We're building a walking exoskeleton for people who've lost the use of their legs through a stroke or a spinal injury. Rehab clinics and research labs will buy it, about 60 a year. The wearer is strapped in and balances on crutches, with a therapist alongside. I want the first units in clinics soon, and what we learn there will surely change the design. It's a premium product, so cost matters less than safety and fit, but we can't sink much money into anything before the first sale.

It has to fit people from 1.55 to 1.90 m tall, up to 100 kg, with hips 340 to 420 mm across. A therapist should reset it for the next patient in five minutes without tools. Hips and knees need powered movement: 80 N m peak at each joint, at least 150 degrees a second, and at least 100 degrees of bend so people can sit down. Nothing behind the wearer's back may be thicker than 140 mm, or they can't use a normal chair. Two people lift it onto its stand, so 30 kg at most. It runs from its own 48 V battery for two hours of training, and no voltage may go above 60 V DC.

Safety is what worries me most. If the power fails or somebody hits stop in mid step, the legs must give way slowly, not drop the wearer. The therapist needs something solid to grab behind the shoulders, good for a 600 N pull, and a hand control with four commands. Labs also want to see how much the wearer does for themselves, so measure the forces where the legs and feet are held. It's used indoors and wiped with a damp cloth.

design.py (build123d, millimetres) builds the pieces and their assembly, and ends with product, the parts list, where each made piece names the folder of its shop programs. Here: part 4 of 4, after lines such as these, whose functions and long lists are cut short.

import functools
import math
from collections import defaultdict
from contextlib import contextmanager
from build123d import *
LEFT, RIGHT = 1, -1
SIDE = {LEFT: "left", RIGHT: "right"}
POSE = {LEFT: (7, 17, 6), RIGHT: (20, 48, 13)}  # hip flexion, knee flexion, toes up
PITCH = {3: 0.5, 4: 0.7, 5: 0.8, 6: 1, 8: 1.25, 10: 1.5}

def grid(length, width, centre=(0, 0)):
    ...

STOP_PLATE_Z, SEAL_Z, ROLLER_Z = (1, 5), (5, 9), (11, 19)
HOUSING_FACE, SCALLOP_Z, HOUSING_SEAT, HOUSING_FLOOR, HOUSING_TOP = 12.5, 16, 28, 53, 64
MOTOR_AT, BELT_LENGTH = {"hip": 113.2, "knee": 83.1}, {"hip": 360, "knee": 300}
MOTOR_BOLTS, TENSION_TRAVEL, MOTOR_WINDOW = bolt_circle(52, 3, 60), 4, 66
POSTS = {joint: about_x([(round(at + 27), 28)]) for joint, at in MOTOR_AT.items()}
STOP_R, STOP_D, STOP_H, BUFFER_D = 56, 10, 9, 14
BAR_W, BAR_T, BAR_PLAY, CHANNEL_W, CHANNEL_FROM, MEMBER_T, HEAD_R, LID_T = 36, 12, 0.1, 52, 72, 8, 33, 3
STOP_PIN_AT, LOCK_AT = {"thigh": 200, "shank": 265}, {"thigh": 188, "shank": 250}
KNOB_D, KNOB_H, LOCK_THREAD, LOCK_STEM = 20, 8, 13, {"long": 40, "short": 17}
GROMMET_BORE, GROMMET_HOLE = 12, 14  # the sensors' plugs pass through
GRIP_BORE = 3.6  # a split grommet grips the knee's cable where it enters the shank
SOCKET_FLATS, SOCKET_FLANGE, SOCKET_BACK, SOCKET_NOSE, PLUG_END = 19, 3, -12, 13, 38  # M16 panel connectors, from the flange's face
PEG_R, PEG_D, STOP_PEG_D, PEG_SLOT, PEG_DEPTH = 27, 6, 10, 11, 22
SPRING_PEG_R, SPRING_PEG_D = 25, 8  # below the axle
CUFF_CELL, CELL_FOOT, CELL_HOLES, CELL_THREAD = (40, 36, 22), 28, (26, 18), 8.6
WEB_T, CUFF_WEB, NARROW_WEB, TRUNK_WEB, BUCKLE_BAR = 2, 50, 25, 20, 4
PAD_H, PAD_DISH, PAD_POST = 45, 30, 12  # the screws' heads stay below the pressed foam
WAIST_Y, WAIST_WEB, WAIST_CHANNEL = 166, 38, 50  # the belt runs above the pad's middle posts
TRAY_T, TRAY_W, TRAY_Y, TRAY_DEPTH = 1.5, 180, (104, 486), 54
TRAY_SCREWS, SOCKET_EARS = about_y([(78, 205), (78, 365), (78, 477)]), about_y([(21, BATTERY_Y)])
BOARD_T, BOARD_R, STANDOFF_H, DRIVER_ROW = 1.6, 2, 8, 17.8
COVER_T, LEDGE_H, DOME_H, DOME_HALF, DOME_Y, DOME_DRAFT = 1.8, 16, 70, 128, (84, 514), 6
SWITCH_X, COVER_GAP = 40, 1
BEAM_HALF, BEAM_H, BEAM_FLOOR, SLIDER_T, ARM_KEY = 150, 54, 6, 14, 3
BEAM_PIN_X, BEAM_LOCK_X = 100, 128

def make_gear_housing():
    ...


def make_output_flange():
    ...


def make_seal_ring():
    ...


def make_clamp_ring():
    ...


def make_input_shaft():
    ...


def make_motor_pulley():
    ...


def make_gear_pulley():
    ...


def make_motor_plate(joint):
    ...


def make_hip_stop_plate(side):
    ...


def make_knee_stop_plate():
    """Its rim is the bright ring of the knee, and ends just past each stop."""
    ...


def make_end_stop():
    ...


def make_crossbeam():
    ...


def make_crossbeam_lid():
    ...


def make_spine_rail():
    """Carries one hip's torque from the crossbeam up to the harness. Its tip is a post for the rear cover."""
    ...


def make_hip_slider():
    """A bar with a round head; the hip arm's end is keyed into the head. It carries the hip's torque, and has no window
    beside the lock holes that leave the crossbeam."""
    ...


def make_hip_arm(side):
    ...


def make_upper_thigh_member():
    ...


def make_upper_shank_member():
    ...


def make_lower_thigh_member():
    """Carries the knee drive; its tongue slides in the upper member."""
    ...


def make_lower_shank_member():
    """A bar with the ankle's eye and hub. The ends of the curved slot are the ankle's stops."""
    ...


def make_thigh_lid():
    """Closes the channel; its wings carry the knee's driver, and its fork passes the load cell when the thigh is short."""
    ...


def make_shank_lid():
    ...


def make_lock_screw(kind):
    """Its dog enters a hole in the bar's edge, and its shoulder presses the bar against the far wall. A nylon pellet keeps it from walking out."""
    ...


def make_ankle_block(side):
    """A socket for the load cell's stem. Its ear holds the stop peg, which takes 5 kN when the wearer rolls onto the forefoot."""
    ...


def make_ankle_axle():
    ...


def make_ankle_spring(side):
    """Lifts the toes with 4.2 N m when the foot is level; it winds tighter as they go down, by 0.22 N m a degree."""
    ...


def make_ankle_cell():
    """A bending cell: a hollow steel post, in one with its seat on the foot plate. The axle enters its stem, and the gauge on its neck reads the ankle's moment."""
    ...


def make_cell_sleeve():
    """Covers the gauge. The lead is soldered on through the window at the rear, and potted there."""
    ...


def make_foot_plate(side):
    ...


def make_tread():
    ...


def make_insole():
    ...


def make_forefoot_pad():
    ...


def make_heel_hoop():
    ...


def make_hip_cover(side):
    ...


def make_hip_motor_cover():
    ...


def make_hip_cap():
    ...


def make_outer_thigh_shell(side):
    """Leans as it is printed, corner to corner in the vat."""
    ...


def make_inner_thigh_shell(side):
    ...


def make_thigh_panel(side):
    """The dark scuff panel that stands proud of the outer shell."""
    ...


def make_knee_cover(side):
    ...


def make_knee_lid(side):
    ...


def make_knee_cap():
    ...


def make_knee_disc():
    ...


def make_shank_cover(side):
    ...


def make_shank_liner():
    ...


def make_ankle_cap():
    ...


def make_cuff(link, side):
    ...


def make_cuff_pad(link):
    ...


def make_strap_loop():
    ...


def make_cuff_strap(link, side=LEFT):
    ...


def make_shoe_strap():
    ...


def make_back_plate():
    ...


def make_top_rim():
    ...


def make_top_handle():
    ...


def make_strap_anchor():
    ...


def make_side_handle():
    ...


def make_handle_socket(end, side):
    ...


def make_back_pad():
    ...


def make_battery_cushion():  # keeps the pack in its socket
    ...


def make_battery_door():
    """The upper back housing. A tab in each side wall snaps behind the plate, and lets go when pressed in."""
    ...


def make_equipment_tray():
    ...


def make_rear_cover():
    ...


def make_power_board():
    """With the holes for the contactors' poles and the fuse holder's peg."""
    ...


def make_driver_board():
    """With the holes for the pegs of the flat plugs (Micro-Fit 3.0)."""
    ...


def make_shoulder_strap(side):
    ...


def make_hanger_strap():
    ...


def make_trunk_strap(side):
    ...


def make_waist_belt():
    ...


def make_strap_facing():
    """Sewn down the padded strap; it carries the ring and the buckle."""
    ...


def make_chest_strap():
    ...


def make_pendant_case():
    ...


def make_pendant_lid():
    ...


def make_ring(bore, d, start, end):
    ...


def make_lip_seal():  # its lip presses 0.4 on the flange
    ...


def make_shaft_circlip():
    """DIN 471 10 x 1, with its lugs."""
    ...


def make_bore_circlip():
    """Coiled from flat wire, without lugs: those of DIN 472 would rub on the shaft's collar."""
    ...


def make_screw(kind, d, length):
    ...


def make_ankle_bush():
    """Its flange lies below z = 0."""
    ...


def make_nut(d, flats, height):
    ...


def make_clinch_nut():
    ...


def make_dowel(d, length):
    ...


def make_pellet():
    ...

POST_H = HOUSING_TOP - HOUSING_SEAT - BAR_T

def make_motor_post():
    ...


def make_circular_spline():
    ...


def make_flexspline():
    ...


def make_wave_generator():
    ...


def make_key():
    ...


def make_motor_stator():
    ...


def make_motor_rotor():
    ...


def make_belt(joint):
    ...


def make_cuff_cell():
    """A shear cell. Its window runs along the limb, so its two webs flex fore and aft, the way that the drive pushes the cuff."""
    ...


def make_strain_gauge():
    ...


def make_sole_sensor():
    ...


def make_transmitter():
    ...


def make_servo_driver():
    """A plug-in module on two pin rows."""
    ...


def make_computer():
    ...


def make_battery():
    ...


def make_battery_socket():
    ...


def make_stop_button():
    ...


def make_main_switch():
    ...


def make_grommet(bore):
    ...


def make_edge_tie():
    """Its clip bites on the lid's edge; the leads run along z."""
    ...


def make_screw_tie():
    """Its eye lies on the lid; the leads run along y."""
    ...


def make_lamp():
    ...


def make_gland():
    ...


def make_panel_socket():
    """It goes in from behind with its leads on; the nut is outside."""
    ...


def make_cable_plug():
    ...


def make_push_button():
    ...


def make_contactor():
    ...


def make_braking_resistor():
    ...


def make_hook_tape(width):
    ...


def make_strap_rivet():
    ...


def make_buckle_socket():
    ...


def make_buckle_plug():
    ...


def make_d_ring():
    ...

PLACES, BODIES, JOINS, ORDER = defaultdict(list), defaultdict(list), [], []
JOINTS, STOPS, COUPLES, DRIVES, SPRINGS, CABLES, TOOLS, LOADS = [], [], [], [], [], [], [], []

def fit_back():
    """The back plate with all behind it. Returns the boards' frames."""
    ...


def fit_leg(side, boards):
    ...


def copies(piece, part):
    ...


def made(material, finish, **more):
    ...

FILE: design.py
def bought(name, material, finish, grams, threads=(), **more):
    return {"bought": name, "material": material, "finish": finish, "grams": grams, **({"threads": list(threads)} if threads else {}), **more}


def threads(points, d, start, end, male=False, pitch=None):
    return [{"male": male, "d": d, "pitch": pitch or PITCH[d], "from": [x, y, start], "to": [x, y, end]} for x, y in points]


def lock_threads(places, z, half, ways):
    return [{"male": False, "d": 8, "pitch": PITCH[8], "from": [x, way * half, z], "to": [x, way * BAR_W / 2, z]} for x in places for way in ways]


if __name__ == "__main__":
    back_boards = fit_back()
    for leg in SIDE:
        fit_leg(leg, back_boards)
    assembly = Compound(children=[
        *copies("Back plate", make_back_plate()),  # Back plate
        *copies("Top rim", make_top_rim()),  # Top rim
        *copies("Top handle", make_top_handle()),  # Top handle
        *copies("Strap anchor", make_strap_anchor()),  # Strap anchor
        *copies("Side handle", make_side_handle()),  # Side handle
        *copies("Upper handle socket left", make_handle_socket("upper", LEFT)),  # Upper handle socket left
        *copies("Upper handle socket right", make_handle_socket("upper", RIGHT)),  # Upper handle socket right
        *copies("Lower handle socket left", make_handle_socket("lower", LEFT)),  # Lower handle socket left
        *copies("Lower handle socket right", make_handle_socket("lower", RIGHT)),  # Lower handle socket right
        *copies("Back pad", make_back_pad()),  # Back pad
        *copies("Battery door", make_battery_door()),  # Battery door
        *copies("Battery cushion", make_battery_cushion()),  # Battery cushion
        *copies("Rear cover", make_rear_cover()),  # Rear cover
        *copies("Equipment tray", make_equipment_tray()),  # Equipment tray
        *copies("Power board", make_power_board()),  # Power board
        *copies("Driver board", make_driver_board()),  # Driver board
        *copies("Crossbeam", make_crossbeam()),  # Crossbeam
        *copies("Crossbeam lid", make_crossbeam_lid()),  # Crossbeam lid
        *copies("Spine rail", make_spine_rail()),  # Spine rail
        *copies("Hip slider", make_hip_slider()),  # Hip slider
        *copies("Hip arm left", make_hip_arm(LEFT)),  # Hip arm left
        *copies("Hip arm right", make_hip_arm(RIGHT)),  # Hip arm right
        *copies("Gear housing", make_gear_housing()),  # Gear housing
        *copies("Output flange", make_output_flange()),  # Output flange
        *copies("Seal ring", make_seal_ring()),  # Seal ring
        *copies("Clamp ring", make_clamp_ring()),  # Clamp ring
        *copies("Input shaft", make_input_shaft()),  # Input shaft
        *copies("Motor pulley", make_motor_pulley()),  # Motor pulley
        *copies("Gear pulley", make_gear_pulley()),  # Gear pulley
        *copies("Motor plate", make_motor_plate("hip")),  # Motor plate
        *copies("Knee motor plate", make_motor_plate("knee")),  # Knee motor plate
        *copies("Hip stop plate left", make_hip_stop_plate(LEFT)),  # Hip stop plate left
        *copies("Hip stop plate right", make_hip_stop_plate(RIGHT)),  # Hip stop plate right
        *copies("Knee stop plate", make_knee_stop_plate()),  # Knee stop plate
        *copies("End stop", make_end_stop()),  # End stop
        *copies("Upper thigh member", make_upper_thigh_member()),  # Upper thigh member
        *copies("Lower thigh member", make_lower_thigh_member()),  # Lower thigh member
        *copies("Thigh lid", make_thigh_lid()),  # Thigh lid
        *copies("Upper shank member", make_upper_shank_member()),  # Upper shank member
        *copies("Lower shank member", make_lower_shank_member()),  # Lower shank member
        *copies("Shank lid", make_shank_lid()),  # Shank lid
        *copies("Long lock screw", make_lock_screw("long")),  # Long lock screw
        *copies("Short lock screw", make_lock_screw("short")),  # Short lock screw
        *copies("Ankle block left", make_ankle_block(LEFT)),  # Ankle block left
        *copies("Ankle block right", make_ankle_block(RIGHT)),  # Ankle block right
        *copies("Ankle axle", make_ankle_axle()),  # Ankle axle
        *copies("Ankle spring left", make_ankle_spring(LEFT)),  # Ankle spring left
        *copies("Ankle spring right", make_ankle_spring(RIGHT)),  # Ankle spring right
        *copies("Ankle load cell", make_ankle_cell()),  # Ankle load cell
        *copies("Cell sleeve", make_cell_sleeve()),  # Cell sleeve
        *copies("Foot plate left", make_foot_plate(LEFT)),  # Foot plate left
        *copies("Foot plate right", make_foot_plate(RIGHT)),  # Foot plate right
        *copies("Tread", make_tread()),  # Tread
        *copies("Insole", make_insole()),  # Insole
        *copies("Forefoot pad", make_forefoot_pad()),  # Forefoot pad
        *copies("Heel hoop", make_heel_hoop()),  # Heel hoop
        *copies("Hip cover left", make_hip_cover(LEFT)),  # Hip cover left
        *copies("Hip cover right", make_hip_cover(RIGHT)),  # Hip cover right
        *copies("Hip motor cover", make_hip_motor_cover()),  # Hip motor cover
        *copies("Hip cap", make_hip_cap()),  # Hip cap
        *copies("Outer thigh shell left", make_outer_thigh_shell(LEFT)),  # Outer thigh shell left
        *copies("Outer thigh shell right", make_outer_thigh_shell(RIGHT)),  # Outer thigh shell right
        *copies("Inner thigh shell left", make_inner_thigh_shell(LEFT)),  # Inner thigh shell left
        *copies("Inner thigh shell right", make_inner_thigh_shell(RIGHT)),  # Inner thigh shell right
        *copies("Thigh panel left", make_thigh_panel(LEFT)),  # Thigh panel left
        *copies("Thigh panel right", make_thigh_panel(RIGHT)),  # Thigh panel right
        *copies("Knee cover left", make_knee_cover(LEFT)),  # Knee cover left
        *copies("Knee cover right", make_knee_cover(RIGHT)),  # Knee cover right
        *copies("Knee lid left", make_knee_lid(LEFT)),  # Knee lid left
        *copies("Knee lid right", make_knee_lid(RIGHT)),  # Knee lid right
        *copies("Knee cap", make_knee_cap()),  # Knee cap
        *copies("Knee disc", make_knee_disc()),  # Knee disc
        *copies("Shank cover left", make_shank_cover(LEFT)),  # Shank cover left
        *copies("Shank cover right", make_shank_cover(RIGHT)),  # Shank cover right
        *copies("Shank liner", make_shank_liner()),  # Shank liner
        *copies("Ankle cap", make_ankle_cap()),  # Ankle cap
        *copies("Thigh cuff left", make_cuff("thigh", LEFT)),  # Thigh cuff left
        *copies("Thigh cuff right", make_cuff("thigh", RIGHT)),  # Thigh cuff right
        *copies("Thigh cuff pad", make_cuff_pad("thigh")),  # Thigh cuff pad
        *copies("Shank cuff left", make_cuff("shank", LEFT)),  # Shank cuff left
        *copies("Shank cuff right", make_cuff("shank", RIGHT)),  # Shank cuff right
        *copies("Shank cuff pad", make_cuff_pad("shank")),  # Shank cuff pad
        *copies("Strap loop", make_strap_loop()),  # Strap loop
        *copies("Thigh strap left", make_cuff_strap("thigh", LEFT)),  # Thigh strap left
        *copies("Thigh strap right", make_cuff_strap("thigh", RIGHT)),  # Thigh strap right
        *copies("Shank strap", make_cuff_strap("shank")),  # Shank strap
        *copies("Shoe strap", make_shoe_strap()),  # Shoe strap
        *copies("Waist belt", make_waist_belt()),  # Waist belt
        *copies("Shoulder strap left", make_shoulder_strap(LEFT)),  # Shoulder strap left
        *copies("Shoulder strap right", make_shoulder_strap(RIGHT)),  # Shoulder strap right
        *copies("Trunk strap left", make_trunk_strap(LEFT)),  # Trunk strap left
        *copies("Trunk strap right", make_trunk_strap(RIGHT)),  # Trunk strap right
        *copies("Hanger strap", make_hanger_strap()),  # Hanger strap
        *copies("Strap facing", make_strap_facing()),  # Strap facing
        *copies("Chest strap", make_chest_strap()),  # Chest strap
        *copies("Pendant case", make_pendant_case()),  # Pendant case
        *copies("Pendant lid", make_pendant_lid()),  # Pendant lid
        *copies("Motor stator", make_motor_stator()),  # Motor stator
        *copies("Motor rotor", make_motor_rotor()),  # Motor rotor
        *copies("Circular spline", make_circular_spline()),  # Circular spline
        *copies("Flexspline", make_flexspline()),  # Flexspline
        *copies("Wave generator", make_wave_generator()),  # Wave generator
        *copies("Roller bearing inner ring", make_ring(60, 67, *ROLLER_Z)),  # Roller bearing inner ring
        *copies("Roller bearing outer ring", make_ring(67.1, 76, *ROLLER_Z)),  # Roller bearing outer ring
        *copies("Input bearing inner ring", make_ring(10, 12.9, 0, 5)),  # Input bearing inner ring
        *copies("Input bearing outer ring", make_ring(13, 19, 0, 5)),  # Input bearing outer ring
        *copies("Shaft circlip", make_shaft_circlip()),  # Shaft circlip
        *copies("Bore circlip", make_bore_circlip()),  # Bore circlip
        *copies("Key", make_key()),  # Key
        *copies("Lip seal", make_lip_seal()),  # Lip seal
        *copies("Toothed belt", make_belt("hip")),  # Toothed belt
        *copies("Knee toothed belt", make_belt("knee")),  # Knee toothed belt
        *copies("Stop buffer", make_ring(STOP_D - 0.3, BUFFER_D, 0, STOP_H - 1)),  # Stop buffer
        *copies("Motor post", make_motor_post()),  # Motor post
        *copies("Pad post", make_ring(4, 8, 0, PAD_POST)),  # Pad post
        *copies("Cover post", make_ring(4, 8, 0, LEDGE_H + COVER_GAP)),  # Cover post
        *copies("Ankle bush", make_ankle_bush()),  # Ankle bush
        *copies("Axle washer", make_ring(8.4, 24, 0, 2)),  # Axle washer
        *copies("Strain gauge", make_strain_gauge()),  # Strain gauge
        *copies("Cuff load cell", make_cuff_cell()),  # Cuff load cell
        *copies("Sole force sensor", make_sole_sensor()),  # Sole force sensor
        *copies("Force transmitter", make_transmitter()),  # Force transmitter
        *copies("Servo driver", make_servo_driver()),  # Servo driver
        *copies("Contactor", make_contactor()),  # Contactor
        *copies("Braking resistor", make_braking_resistor()),  # Braking resistor
        *copies("Computer", make_computer()),  # Computer
        *copies("Battery pack", make_battery()),  # Battery pack
        *copies("Battery socket", make_battery_socket()),  # Battery socket
        *copies("Emergency stop button", make_stop_button()),  # Emergency stop button
        *copies("Main switch", make_main_switch()),  # Main switch
        *copies("Button nut", make_nut(22, 27, 4)),  # Button nut
        *copies("Power lamp", make_lamp()),  # Power lamp
        *copies("Lamp nut", make_nut(6, 8, 2)),  # Lamp nut
        *copies("Leg socket", make_panel_socket()),  # Leg socket
        *copies("Leg plug", make_cable_plug()),  # Leg plug
        *copies("Motor socket", make_panel_socket()),  # Motor socket
        *copies("Motor plug", make_cable_plug()),  # Motor plug
        *copies("Pendant socket", make_panel_socket()),  # Pendant socket
        *copies("Pendant plug", make_cable_plug()),  # Pendant plug
        *copies("Red button", make_push_button()),  # Red button
        *copies("Yellow button", make_push_button()),  # Yellow button
        *copies("Green button", make_push_button()),  # Green button
        *copies("Blue button", make_push_button()),  # Blue button
        *copies("Cable gland", make_gland()),  # Cable gland
        *copies("Grommet", make_grommet(GROMMET_BORE)),  # Grommet
        *copies("Strain relief grommet", make_grommet(GRIP_BORE)),  # Strain relief grommet
        *copies("Edge cable tie", make_edge_tie()),  # Edge cable tie
        *copies("Screw cable tie", make_screw_tie()),  # Screw cable tie
        *copies("Locking pellet", make_pellet()),  # Locking pellet
        *copies("Lock nut M16", make_nut(16, 19, 4)),  # Lock nut M16
        *copies("Buckle socket", make_buckle_socket()),  # Buckle socket
        *copies("Buckle plug", make_buckle_plug()),  # Buckle plug

        *copies("D ring", make_d_ring()),  # D ring
        *copies("Hook tape", make_hook_tape(CUFF_WEB)),  # Hook tape
        *copies("Belt hook tape", make_hook_tape(WAIST_WEB)),  # Belt hook tape
        *copies("Narrow hook tape", make_hook_tape(NARROW_WEB)),  # Narrow hook tape
        *copies("Strap rivet", make_strap_rivet()),  # Strap rivet
        *copies("Shaft end washer", make_ring(3.2, 12, 0, 1)),  # Shaft end washer
        *copies("Wide washer", make_ring(4.3, 12, 0, 1)),  # Wide washer
        *copies("Wide washer M5", make_ring(5.3, 15, 0, 1.2)),  # Wide washer M5
        *copies("Lock nut M4", make_nut(4, 7, 5)),  # Lock nut M4
        *copies("Clinch nut M4", make_clinch_nut()),  # Clinch nut M4
        *copies("Standoff M3x8", make_ring(3, 4.2, 0, STANDOFF_H)),  # Standoff M3x8
        *copies("Insert M3x4", make_ring(3, 4, -4, 0)),  # Insert M3x4
        *copies("Insert M4x6", make_ring(4, 5, -6, 0)),  # Insert M4x6
        *copies("Dowel 4x10", make_dowel(4, 10)),  # Dowel 4x10
        *copies("Dowel 6x10", make_dowel(6, 10)),  # Dowel 6x10
        *copies("Dowel 6x16", make_dowel(6, 16)),  # Dowel 6x16
        *copies("Dowel 8x32", make_dowel(SPRING_PEG_D, 32)),  # Dowel 8x32
        *copies("Dowel 10x40", make_dowel(STOP_PEG_D, 40)),  # Dowel 10x40
        *copies("Cap screw M3x6, thread lock", make_screw("Cap", 3, 6)),  # Cap screw M3x6, thread lock
        *copies("Cap screw M3x12, thread lock", make_screw("Cap", 3, 12)),  # Cap screw M3x12, thread lock
        *copies("Cap screw M3x25", make_screw("Cap", 3, 25)),  # Cap screw M3x25
        *copies("Cap screw M5x12, thread lock", make_screw("Cap", 5, 12)),  # Cap screw M5x12, thread lock
        *copies("Cap screw M5x16, thread lock", make_screw("Cap", 5, 16)),  # Cap screw M5x16, thread lock
        *copies("Cap screw M5x20, thread lock", make_screw("Cap", 5, 20)),  # Cap screw M5x20, thread lock
        *copies("Cap screw M6x12, thread lock", make_screw("Cap", 6, 12)),  # Cap screw M6x12, thread lock
        *copies("Cap screw M6x20, thread lock", make_screw("Cap", 6, 20)),  # Cap screw M6x20, thread lock
        *copies("Button screw M3x6", make_screw("Button", 3, 6)),  # Button screw M3x6
        *copies("Button screw M3x8", make_screw("Button", 3, 8)),  # Button screw M3x8
        *copies("Button screw M4x6", make_screw("Button", 4, 6)),  # Button screw M4x6
        *copies("Button screw M4x8", make_screw("Button", 4, 8)),  # Button screw M4x8
        *copies("Button screw M4x10, thread lock", make_screw("Button", 4, 10)),  # Button screw M4x10, thread lock
        *copies("Button screw M4x20, thread lock", make_screw("Button", 4, 20)),  # Button screw M4x20, thread lock
        *copies("Button screw M4x25", make_screw("Button", 4, 25)),  # Button screw M4x25
        *copies("Button screw M4x35, thread lock", make_screw("Button", 4, 35)),  # Button screw M4x35, thread lock
        *copies("Button screw M5x12, thread lock", make_screw("Button", 5, 12)),  # Button screw M5x12, thread lock
        *copies("Button screw M5x16, thread lock", make_screw("Button", 5, 16)),  # Button screw M5x16, thread lock
        *copies("Button screw M8x12, thread lock", make_screw("Button", 8, 12)),  # Button screw M8x12, thread lock
        *copies("Countersunk screw M3x8, thread lock", make_screw("Countersunk", 3, 8)),  # Countersunk screw M3x8, thread lock
        *copies("Countersunk screw M3x25", make_screw("Countersunk", 3, 25)),  # Countersunk screw M3x25
        *copies("Countersunk screw M4x8, thread lock", make_screw("Countersunk", 4, 8)),  # Countersunk screw M4x8, thread lock
        *copies("Countersunk screw M4x10, thread lock", make_screw("Countersunk", 4, 10)),  # Countersunk screw M4x10, thread lock
        *copies("Countersunk screw M4x35, thread lock", make_screw("Countersunk", 4, 35)),  # Countersunk screw M4x35, thread lock
        *copies("Countersunk screw M5x14, thread lock", make_screw("Countersunk", 5, 14)),  # Countersunk screw M5x14, thread lock
        *copies("Countersunk screw M5x16, thread lock", make_screw("Countersunk", 5, 16)),  # Countersunk screw M5x16, thread lock
        *copies("Countersunk screw M5x20, thread lock", make_screw("Countersunk", 5, 20)),  # Countersunk screw M5x20, thread lock
        *copies("Countersunk screw M10x35, thread lock", make_screw("Countersunk", 10, 35)),  # Countersunk screw M10x35, thread lock
        *copies("Set screw M3x6, thread lock", make_screw("Set", 3, 6)),  # Set screw M3x6, thread lock
    ])

    AL5052, AL6061, AL7075 = "aluminium 5052-H32", "aluminium 6061-T6", "aluminium 7075-T6"
    ANODISED, WHITE, BLACK, CLOTH = "black anodised", "white paint", "#2b2c2e plastic", "black fabric"
    MOTOR = "flat brushless motor 60 mm 100 W 48 V, 0.3 N m, 3970 rpm, with Hall sensors and encoder"
    REDUCER = "strain wave reducer, cup component set, size 20, 100:1"
    ROLLER = "crossed roller bearing RA6008 60 x 76 x 8"
    SOCKET_THREAD, PLUG_THREAD = threads([(0, 0)], 16, 0, SOCKET_NOSE, True, 1.5), threads([(0, 0)], 16, SOCKET_NOSE - 5.5, SOCKET_NOSE, pitch=1.5)
    pieces = {
        "Back plate": made(AL7075, ANODISED),
        "Top rim": made(AL6061, WHITE),
        "Top handle": made(AL6061, ANODISED),
        "Strap anchor": made(AL7075, ANODISED),
        "Side handle": made(AL6061, WHITE),
        "Upper handle socket left": made("PA12", BLACK),
        "Upper handle socket right": made("PA12", BLACK),
        "Lower handle socket left": made("PA12", BLACK),
        "Lower handle socket right": made("PA12", BLACK),
        "Back pad": made("foam", "#3a3b3e plastic"),
        "Battery door": made("PA12", "#3a3b3e plastic"),
        "Battery cushion": made("foam", "black rubber"),
        "Rear cover": made("ABS", "white plastic"),
        "Equipment tray": made(AL5052, "aluminium"),
        "Power board": made("FR4", "green plastic"),
        "Driver board": made("FR4", "green plastic"),
        "Crossbeam": made(AL6061, ANODISED, threads=lock_threads((BEAM_LOCK_X, -BEAM_LOCK_X), BEAM_FLOOR + SLIDER_T / 2, BEAM_H / 2, (-1,))),
        "Crossbeam lid": made(AL6061, ANODISED),
        "Spine rail": made(AL7075, ANODISED),
        "Hip slider": made(AL7075, ANODISED),
        "Hip arm left": made(AL7075, ANODISED),
        "Hip arm right": made(AL7075, ANODISED),
        "Gear housing": made(AL6061, "aluminium"),
        "Output flange": made(AL7075, "aluminium"),
        "Seal ring": made(AL6061, ANODISED),
        "Clamp ring": made(AL6061, "aluminium"),
        "Input shaft": made("stainless steel 303", "stainless steel"),
        "Motor pulley": made(AL6061, "aluminium"),
        "Gear pulley": made(AL6061, "aluminium"),
        "Motor plate": made(AL6061, "aluminium"),
        "Knee motor plate": made(AL6061, "aluminium"),
        "Hip stop plate left": made(AL7075, "aluminium"),
        "Hip stop plate right": made(AL7075, "aluminium"),
        "Knee stop plate": made(AL7075, "aluminium"),
        "End stop": made("stainless steel 303", "stainless steel"),
        "Upper thigh member": made(AL7075, ANODISED, threads=lock_threads([LOCK_AT["thigh"]], BAR_T / 2, CHANNEL_W / 2, (1, -1))),
        "Lower thigh member": made("alloy steel 42CrMo4", "blackened steel"),
        "Thigh lid": made(AL6061, ANODISED),
        "Upper shank member": made(AL7075, ANODISED, threads=lock_threads([LOCK_AT["shank"]], BAR_T / 2, CHANNEL_W / 2, (1, -1))),
        "Lower shank member": made("alloy steel 42CrMo4", "blackened steel"),
        "Shank lid": made(AL6061, ANODISED),
        "Long lock screw": made("alloy steel 42CrMo4", "zinc steel", threads=threads([(0, 0)], 8, 0, LOCK_THREAD, True)),
        "Short lock screw": made("alloy steel 42CrMo4", "zinc steel", threads=threads([(0, 0)], 8, 0, LOCK_THREAD, True)),
        "Ankle block left": made(AL7075, ANODISED),
        "Ankle block right": made(AL7075, ANODISED),
        "Ankle axle": made("alloy steel 42CrMo4", "blackened steel"),
        "Ankle spring left": made("spring steel", "blackened steel"),
        "Ankle spring right": made("spring steel", "blackened steel"),
        "Ankle load cell": made("alloy steel 42CrMo4", "blackened steel"),
        "Cell sleeve": made(AL6061, "aluminium"),
        "Foot plate left": made(AL7075, ANODISED),
        "Foot plate right": made(AL7075, ANODISED),
        "Tread": made("rubber", "black rubber"),
        "Insole": made("rubber", "black rubber"),
        "Forefoot pad": made("rubber", "black rubber"),
        "Heel hoop": made("PA12", BLACK),
        "Hip cover left": made("PA12", BLACK),
        "Hip cover right": made("PA12", BLACK),
        "Hip motor cover": made("PA12", BLACK),
        "Hip cap": made("PA12", "black paint"),
        "Outer thigh shell left": made("resin", WHITE),
        "Outer thigh shell right": made("resin", WHITE),
        "Inner thigh shell left": made("PA12", BLACK),
        "Inner thigh shell right": made("PA12", BLACK),
        "Thigh panel left": made("PA12", "black paint"),
        "Thigh panel right": made("PA12", "black paint"),
        "Knee cover left": made("PA12", BLACK),
        "Knee cover right": made("PA12", BLACK),
        "Knee lid left": made("PA12", BLACK),
        "Knee lid right": made("PA12", BLACK),
        "Knee cap": made("PA12", WHITE),
        "Knee disc": made("PA12", BLACK),
        "Shank cover left": made("PA12", BLACK),
        "Shank cover right": made("PA12", BLACK),
        "Shank liner": made("ABS", BLACK),
        "Ankle cap": made("PA12", WHITE),
        "Thigh cuff left": made("PA12", WHITE),
        "Thigh cuff right": made("PA12", WHITE),
        "Thigh cuff pad": made("foam", CLOTH),
        "Shank cuff left": made("PA12", WHITE),
        "Shank cuff right": made("PA12", WHITE),
        "Shank cuff pad": made("foam", CLOTH),
        "Strap loop": made(AL7075, ANODISED),
        "Thigh strap left": made("fabric", CLOTH),
        "Thigh strap right": made("fabric", CLOTH),
        "Shank strap": made("fabric", CLOTH),
        "Shoe strap": made("fabric", CLOTH),
        "Waist belt": made("fabric", CLOTH),
        "Shoulder strap left": made("fabric", CLOTH),
        "Shoulder strap right": made("fabric", CLOTH),
        "Trunk strap left": made("fabric", CLOTH),
        "Trunk strap right": made("fabric", CLOTH),
        "Hanger strap": made("fabric", CLOTH),
        "Strap facing": made("fabric", CLOTH),
        "Chest strap": made("fabric", CLOTH),
        "Pendant case": made("PA12", BLACK),
        "Pendant lid": made("PA12", BLACK),
        "Motor stator": bought(MOTOR, "steel", "aluminium", 290, threads(MOTOR_BOLTS, 4, HOUSING_TOP, HOUSING_TOP - 8)),
        "Motor rotor": bought(MOTOR, "steel", "steel", 180),
        "Circular spline": bought(REDUCER, "steel", "steel", 115),
        "Flexspline": bought(REDUCER, "steel", "steel", 45),
        "Wave generator": bought(REDUCER, "steel", "steel", 120),
        "Roller bearing inner ring": bought(ROLLER, "steel", "steel", 40),
        "Roller bearing outer ring": bought(ROLLER, "steel", "steel", 50),
        "Input bearing inner ring": {"bought": "BEARING 6800"},  # 2RS, to keep the grease off the belt
        "Input bearing outer ring": {"bought": "BEARING 6800"},
        "Shaft circlip": bought("circlip DIN 471 10 x 1", "spring steel", "blackened steel", 0.4, flexible=True),
        "Bore circlip": bought("flat wire circlip without lugs, for a 19 mm bore, 1 thick", "spring steel", "blackened steel", 0.8, flexible=True),
        "Key": bought("parallel key DIN 6885 A 3 x 3 x 8", "steel", "steel", 0.5),
        "Lip seal": bought("shaft lip seal 65 x 72 x 4 NBR", "rubber NBR", "black rubber", 6),
        "Toothed belt": bought(f"toothed belt HTD {BELT_LENGTH['hip']}-3M-6, 3 mm pitch", "rubber CR", "black rubber", 6),
        "Knee toothed belt": bought(f"toothed belt HTD {BELT_LENGTH['knee']}-3M-6, 3 mm pitch", "rubber CR", "black rubber", 5),
        "Stop buffer": bought("polyurethane buffer sleeve 9.7 x 14 x 8, 90 Shore A", "TPU", "black rubber", 0.7),
        "Motor post": bought("hexagon spacer M4 x 24, male and female", "steel", "zinc steel", 8, threads([(0, 0)], 4, 0, -8, True) + threads([(0, 0)], 4, POST_H, POST_H - 9)),
        "Pad post": bought("round spacer M4 x 12, tapped through", "aluminium", "aluminium", 1.2, threads([(0, 0)], 4, 0, PAD_POST)),
        "Cover post": bought("round spacer M4 x 17, tapped through", "aluminium", "aluminium", 1.7, threads([(0, 0)], 4, 0, LEDGE_H + COVER_GAP)),
        "Ankle bush": bought("flanged plain bearing bush 18 x 20 x 26 x 12, steel-backed, PTFE-lined", "steel", "bronze", 7),
        "Axle washer": bought("wide washer ISO 7093 M8", "steel", "zinc steel", 6.2),
        "Strain gauge": bought("foil strain gauge, full bridge of 350 ohm on one carrier 8 x 12, with solder pads, 5 V", "polyimide", "brown plastic", 0.05),
        "Cuff load cell": bought("shear load cell 1 kN, moment-compensated, with amplifier, 5 V", "aluminium", "aluminium", 62,
                                 [t for face, end in ((0, CELL_THREAD), (CUFF_CELL[2], CUFF_CELL[2] - CELL_THREAD)) for t in threads(grid(*CELL_HOLES), 5, face, end)]),
        "Sole force sensor": bought("flat force sensor 1 kN, 40 x 4", "stainless steel", "stainless steel", 25),
        "Force transmitter": bought("four-channel strain gauge transmitter, CANopen, 10 to 48 V 1 W", "ABS", "black plastic", 30),
        "Servo driver": bought("plug-in servo driver module 100 V, 5 A, 10 A peak, with logic supply and torque-off input, CANopen", "aluminium", "black paint", 45),
        "Contactor": bought("DC contactor for circuit boards with blow-out magnets, breaks 40 A at 200 V DC", "PA6", "black plastic", 51),
        "Braking resistor": bought("aluminium-housed braking resistor 15 ohm, size HS50", "aluminium", "brass", 32),
        "Computer": bought("single-board computer 5 V 3 W with CAN", "FR4", "black plastic", 55),
        "Battery pack": bought("lithium-ion battery pack 48 V 7 Ah in a hard case, 20 A, 35 A peak, with BMS protection, fuse and thermistor", "ABS", "blue plastic", 1500),
        "Battery socket": bought("blade battery connector 45 A", "PA6", "black plastic", 14, threads(SOCKET_EARS, 3, TRAY_DEPTH + TRAY_T, TRAY_DEPTH + TRAY_T + 5)),
        "Emergency stop button": bought("emergency stop button 22 mm, two break contacts, 60 V 2 A", "PA6", "red plastic", 40, threads([(0, 0)], 22, 0, -12, True, 1)),
        "Main switch": bought("latching panel switch 22 mm, 60 V DC 3 A", "PA6", "black plastic", 25, threads([(0, 0)], 22, 0, -12, True, 1)),
        "Button nut": bought("panel nut M22 x 1", "PA6", "black plastic", 1.5, threads([(0, 0)], 22, 0, 4, pitch=1)),
        "Power lamp": bought("panel lamp 6 mm, blue LED 5 V 0.05 W", "PC", "blue plastic", 2, threads([(0, 0)], 6, 0, -10, True, 0.5)),
        "Lamp nut": bought("panel nut M6 x 0.5", "brass", "chrome", 0.5, threads([(0, 0)], 6, 0, 2, pitch=0.5)),
        "Leg socket": bought("keyed panel socket M16 with leads, 4 power pins of 10 A and 4 signal pins", "PA6", "black plastic", 7, SOCKET_THREAD),
        "Leg plug": bought("keyed cable plug M16, 4 power pins of 10 A and 4 signal pins", "PA6", "black plastic", 12, PLUG_THREAD),
        "Motor socket": bought("keyed panel socket M16 with leads, 3 power pins of 10 A and 8 signal pins", "PA6", "black plastic", 7, SOCKET_THREAD),
        "Motor plug": bought("keyed cable plug M16, 3 power pins of 10 A and 8 signal pins", "PA6", "black plastic", 12, PLUG_THREAD),
        "Pendant socket": bought("keyed panel socket M16 with leads, 6 pins", "PA6", "black plastic", 7, SOCKET_THREAD),
        "Pendant plug": bought("keyed cable plug M16, 6 pins", "PA6", "black plastic", 12, PLUG_THREAD),
        "Red button": bought("snap-in push button switch 10 mm, red, one make contact", "PA6", "red plastic", 2),
        "Yellow button": bought("snap-in push button switch 10 mm, yellow, one make contact", "PA6", "yellow plastic", 2),
        "Green button": bought("snap-in push button switch 10 mm, green, one make contact", "PA6", "green plastic", 2),
        "Blue button": bought("snap-in push button switch 10 mm, blue, one make contact", "PA6", "blue plastic", 2),
        "Cable gland": {"bought": "GLAND M16"},
        "Grommet": bought("cable grommet 12 x 14 x 2", "rubber EPDM", "black rubber", 0.5),
        "Strain relief grommet": bought("split strain relief grommet for 4 mm cable, 14 mm hole, 2 mm wall", "rubber EPDM", "black rubber", 1),
        "Edge cable tie": bought("cable tie 3.6 mm with edge clip for 3 mm sheet", "PA6", "black plastic", 0.6),
        "Screw cable tie": bought("cable tie 3.6 mm with mounting eye for M3", "PA6", "black plastic", 0.3),
        "Locking pellet": bought("nylon thread locking pellet 2.5 x 7.5", "PA6", "white plastic", 0.04),
        "Lock nut M16": bought("gland lock nut M16 x 1.5", "PA6", "black plastic", 1, threads([(0, 0)], 16, 0, 4, pitch=1.5)),
        "Buckle socket": bought("side-release buckle 25 mm, socket half", "acetal (POM)", BLACK, 9),
        "Buckle plug": bought("side-release buckle 25 mm, plug half", "acetal (POM)", "dark grey plastic", 6),
        "D ring": bought("D ring 25 mm", "acetal (POM)", "dark grey plastic", 2),
        "Hook tape": bought("sew-on hook tape 50 x 80", "fabric", CLOTH, 1.4),
        "Belt hook tape": bought("sew-on hook tape 38 x 80", "fabric", CLOTH, 1.1),
        "Narrow hook tape": bought("sew-on hook tape 25 x 80", "fabric", CLOTH, 0.7),
        "Strap rivet": bought("double-cap rivet 11 mm, for a grip of 4", "brass", "chrome", 0.8),
        "Shaft end washer": bought("washer 3.2 x 12 x 1", "steel", "zinc steel", 0.8),
        "Wide washer": bought("wide washer ISO 7093 M4", "steel", "blackened steel", 0.8),
        "Wide washer M5": bought("wide washer ISO 7093 M5", "steel", "blackened steel", 1.4),
        "Lock nut M4": {"bought": "ISO10511 M4"},
        "Clinch nut M4": {"bought": "CLINCH M4"},
        "Standoff M3x8": {"bought": "STANDOFF M3x8"},
        "Insert M3x4": {"bought": "INSERT M3x4"},
        "Insert M4x6": {"bought": "INSERT M4x6"},
        "Dowel 4x10": {"bought": "ISO2338 4x10"},
        "Dowel 6x10": {"bought": "ISO2338 6x10"},
        "Dowel 6x16": {"bought": "ISO2338 6x16"},
        "Dowel 8x32": bought("hardened and ground dowel pin ISO 8734 8 x 32", "steel", "steel", 12.5),
        "Dowel 10x40": bought("hardened and ground dowel pin ISO 8734 10 x 40", "steel", "steel", 24.5),
        "Cap screw M3x6, thread lock": {"bought": "ISO4762 M3x6"},
        "Cap screw M3x12, thread lock": {"bought": "ISO4762 M3x12"},
        "Cap screw M3x25": {"bought": "ISO4762 M3x25"},
        "Cap screw M5x12, thread lock": {"bought": "ISO4762 M5x12"},
        "Cap screw M5x16, thread lock": {"bought": "ISO4762 M5x16"},
        "Cap screw M5x20, thread lock": {"bought": "ISO4762 M5x20"},
        "Cap screw M6x12, thread lock": {"bought": "ISO4762 M6x12"},
        "Cap screw M6x20, thread lock": {"bought": "ISO4762 M6x20"},
        "Button screw M3x6": {"bought": "ISO7380 M3x6"},
        "Button screw M3x8": {"bought": "ISO7380 M3x8"},
        "Button screw M4x6": {"bought": "ISO7380 M4x6"},
        "Button screw M4x8": {"bought": "ISO7380 M4x8"},
        "Button screw M4x10, thread lock": {"bought": "ISO7380 M4x10", "finish": "zinc steel"},
        "Button screw M4x20, thread lock": {"bought": "ISO7380 M4x20", "finish": "zinc steel"},
        "Button screw M4x25": {"bought": "ISO7380 M4x25", "finish": "zinc steel"},
        "Button screw M4x35, thread lock": {"bought": "ISO7380 M4x35"},
        "Button screw M5x12, thread lock": {"bought": "ISO7380 M5x12"},
        "Button screw M5x16, thread lock": {"bought": "ISO7380 M5x16"},
        "Button screw M8x12, thread lock": {"bought": "ISO7380 M8x12"},
        "Countersunk screw M3x8, thread lock": {"bought": "ISO10642 M3x8"},
        "Countersunk screw M3x25": {"bought": "ISO10642 M3x25"},
        "Countersunk screw M4x8, thread lock": {"bought": "ISO10642 M4x8"},
        "Countersunk screw M4x10, thread lock": {"bought": "ISO10642 M4x10"},
        "Countersunk screw M4x35, thread lock": {"bought": "ISO10642 M4x35"},
        "Countersunk screw M5x14, thread lock": {"bought": "ISO10642 M5x14"},
        "Countersunk screw M5x16, thread lock": {"bought": "ISO10642 M5x16"},
        "Countersunk screw M5x20, thread lock": {"bought": "ISO10642 M5x20"},
        "Countersunk screw M10x35, thread lock": {"bought": "ISO10642 M10x35", "finish": "zinc steel"},
        "Set screw M3x6, thread lock": {"bought": "ISO4026 M3x6"},
    }
    GAIT = [{LEFT: (25, 8, 4), RIGHT: (-14, 12, 12)}, {LEFT: (6, 14, 6), RIGHT: (28, 72, 4)},
            {LEFT: (-14, 12, 12), RIGHT: (25, 8, 4)}, {LEFT: (28, 72, 4), RIGHT: (6, 14, 6)}]
    product = {
        "name": "Lower limb walking exoskeleton",
        "yearly": 60,
        "pieces": {name: piece if "bought" in piece else {"folder": name.lower().replace(" ", "_"), **piece} for name, piece in pieces.items()},
        "bodies": BODIES, "joins": JOINS, "joints": JOINTS, "stops": STOPS, "couples": COUPLES, "springs": SPRINGS,
        "drives": DRIVES, "tools": TOOLS, "balances": True, "stands": False,  # the wearer balances it, on crutches
        # Battery rail: pack, 48 V (54.6 V full), 20 A, 35 A peak, by two 4.5 mm leads of 6 mm2 to the 35 A fuse on the power board.
        # Motor rail: battery rail through two DC contactors in series, 32 A peak; each of the four drivers has its own 10 A fuse and plug (8 A peak).
        #   The precharge resistor has its own relay. Above 56.3 V a chopper turns braking energy into the 15 ohm resistor (3.8 A, two 2 mm leads).
        # Logic rail: battery rail through a 2 A fuse and the main switch (3 mm cable) to a converter, 24 V, 1.5 A, for drivers' logic, transmitters and coils.
        #   It stays on through a stop, so the encoders keep count. After switching on, each joint is homed against its stop before the wearer gets in.
        # Computer rail: a converter on the logic rail, 5 V, 1 A, for computer and lamp (3 mm cable, 1.2 mm lamp leads).
        # Sensor rails: each servo driver, 5 V, 0.1 A, for Hall sensors, encoder and thigh load cell; each transmitter, 5 V, 0.06 A, for its bridges.
        # Stop button: one break contact in each contactor's coil, 3 mm cable. The first also feeds the drivers' torque-off inputs and the relays
        #   that short the motors' phases when they drop. The computer reads the rail behind each contactor, and closes them only after a reset.
        #   That feed passes a transistor which is on only with the second contactor, so the phases stay shorted when the button is let go.
        # Hip motors and encoders: the two driver boards in the back (5 mm bus cables); 4.5 mm and 4 mm cables through the motor plugs, along the hip arms.
        # Knee motors and encoders: the driver board in each thigh (8 mm bus cable between the leg plugs); 4.5 mm and 4 mm cables in the thigh.
        # Thigh load cells: the knee driver's analogue input, 3 mm cable.
        # Shank, ankle, heel and forefoot sensors: a 2.5 or 3 mm cable each to the transmitter in the shank (4 mm cable behind the knee, with the bus terminator).
        # Pendant: four buttons, 5 mm cord to its plug, 3 mm cable to the computer. There are no holding brakes and no fan.
        "cables": CABLES,
        "order": [{"put": ORDER[0]["put"]}, *ORDER[1:]],
        "show": [{"move": {f"{SIDE[side]} {name}": angle - now for side in SIDE for name, angle, now in zip(("hip", "knee", "ankle"), pose[side], POSE[side])}, "seconds": 0.9}
                 for pose in [*GAIT[1:], *GAIT[:3], POSE]],
        "spec": {"grams": 27600, "volts": 48, "watts": 120, "run_hours": 2.3,  # mean draw and running time are estimates
                 "loads": [*({"joint": drive["joint"], "newton_metres": drive["peak"]} for drive in DRIVES), *LOADS]},
    }
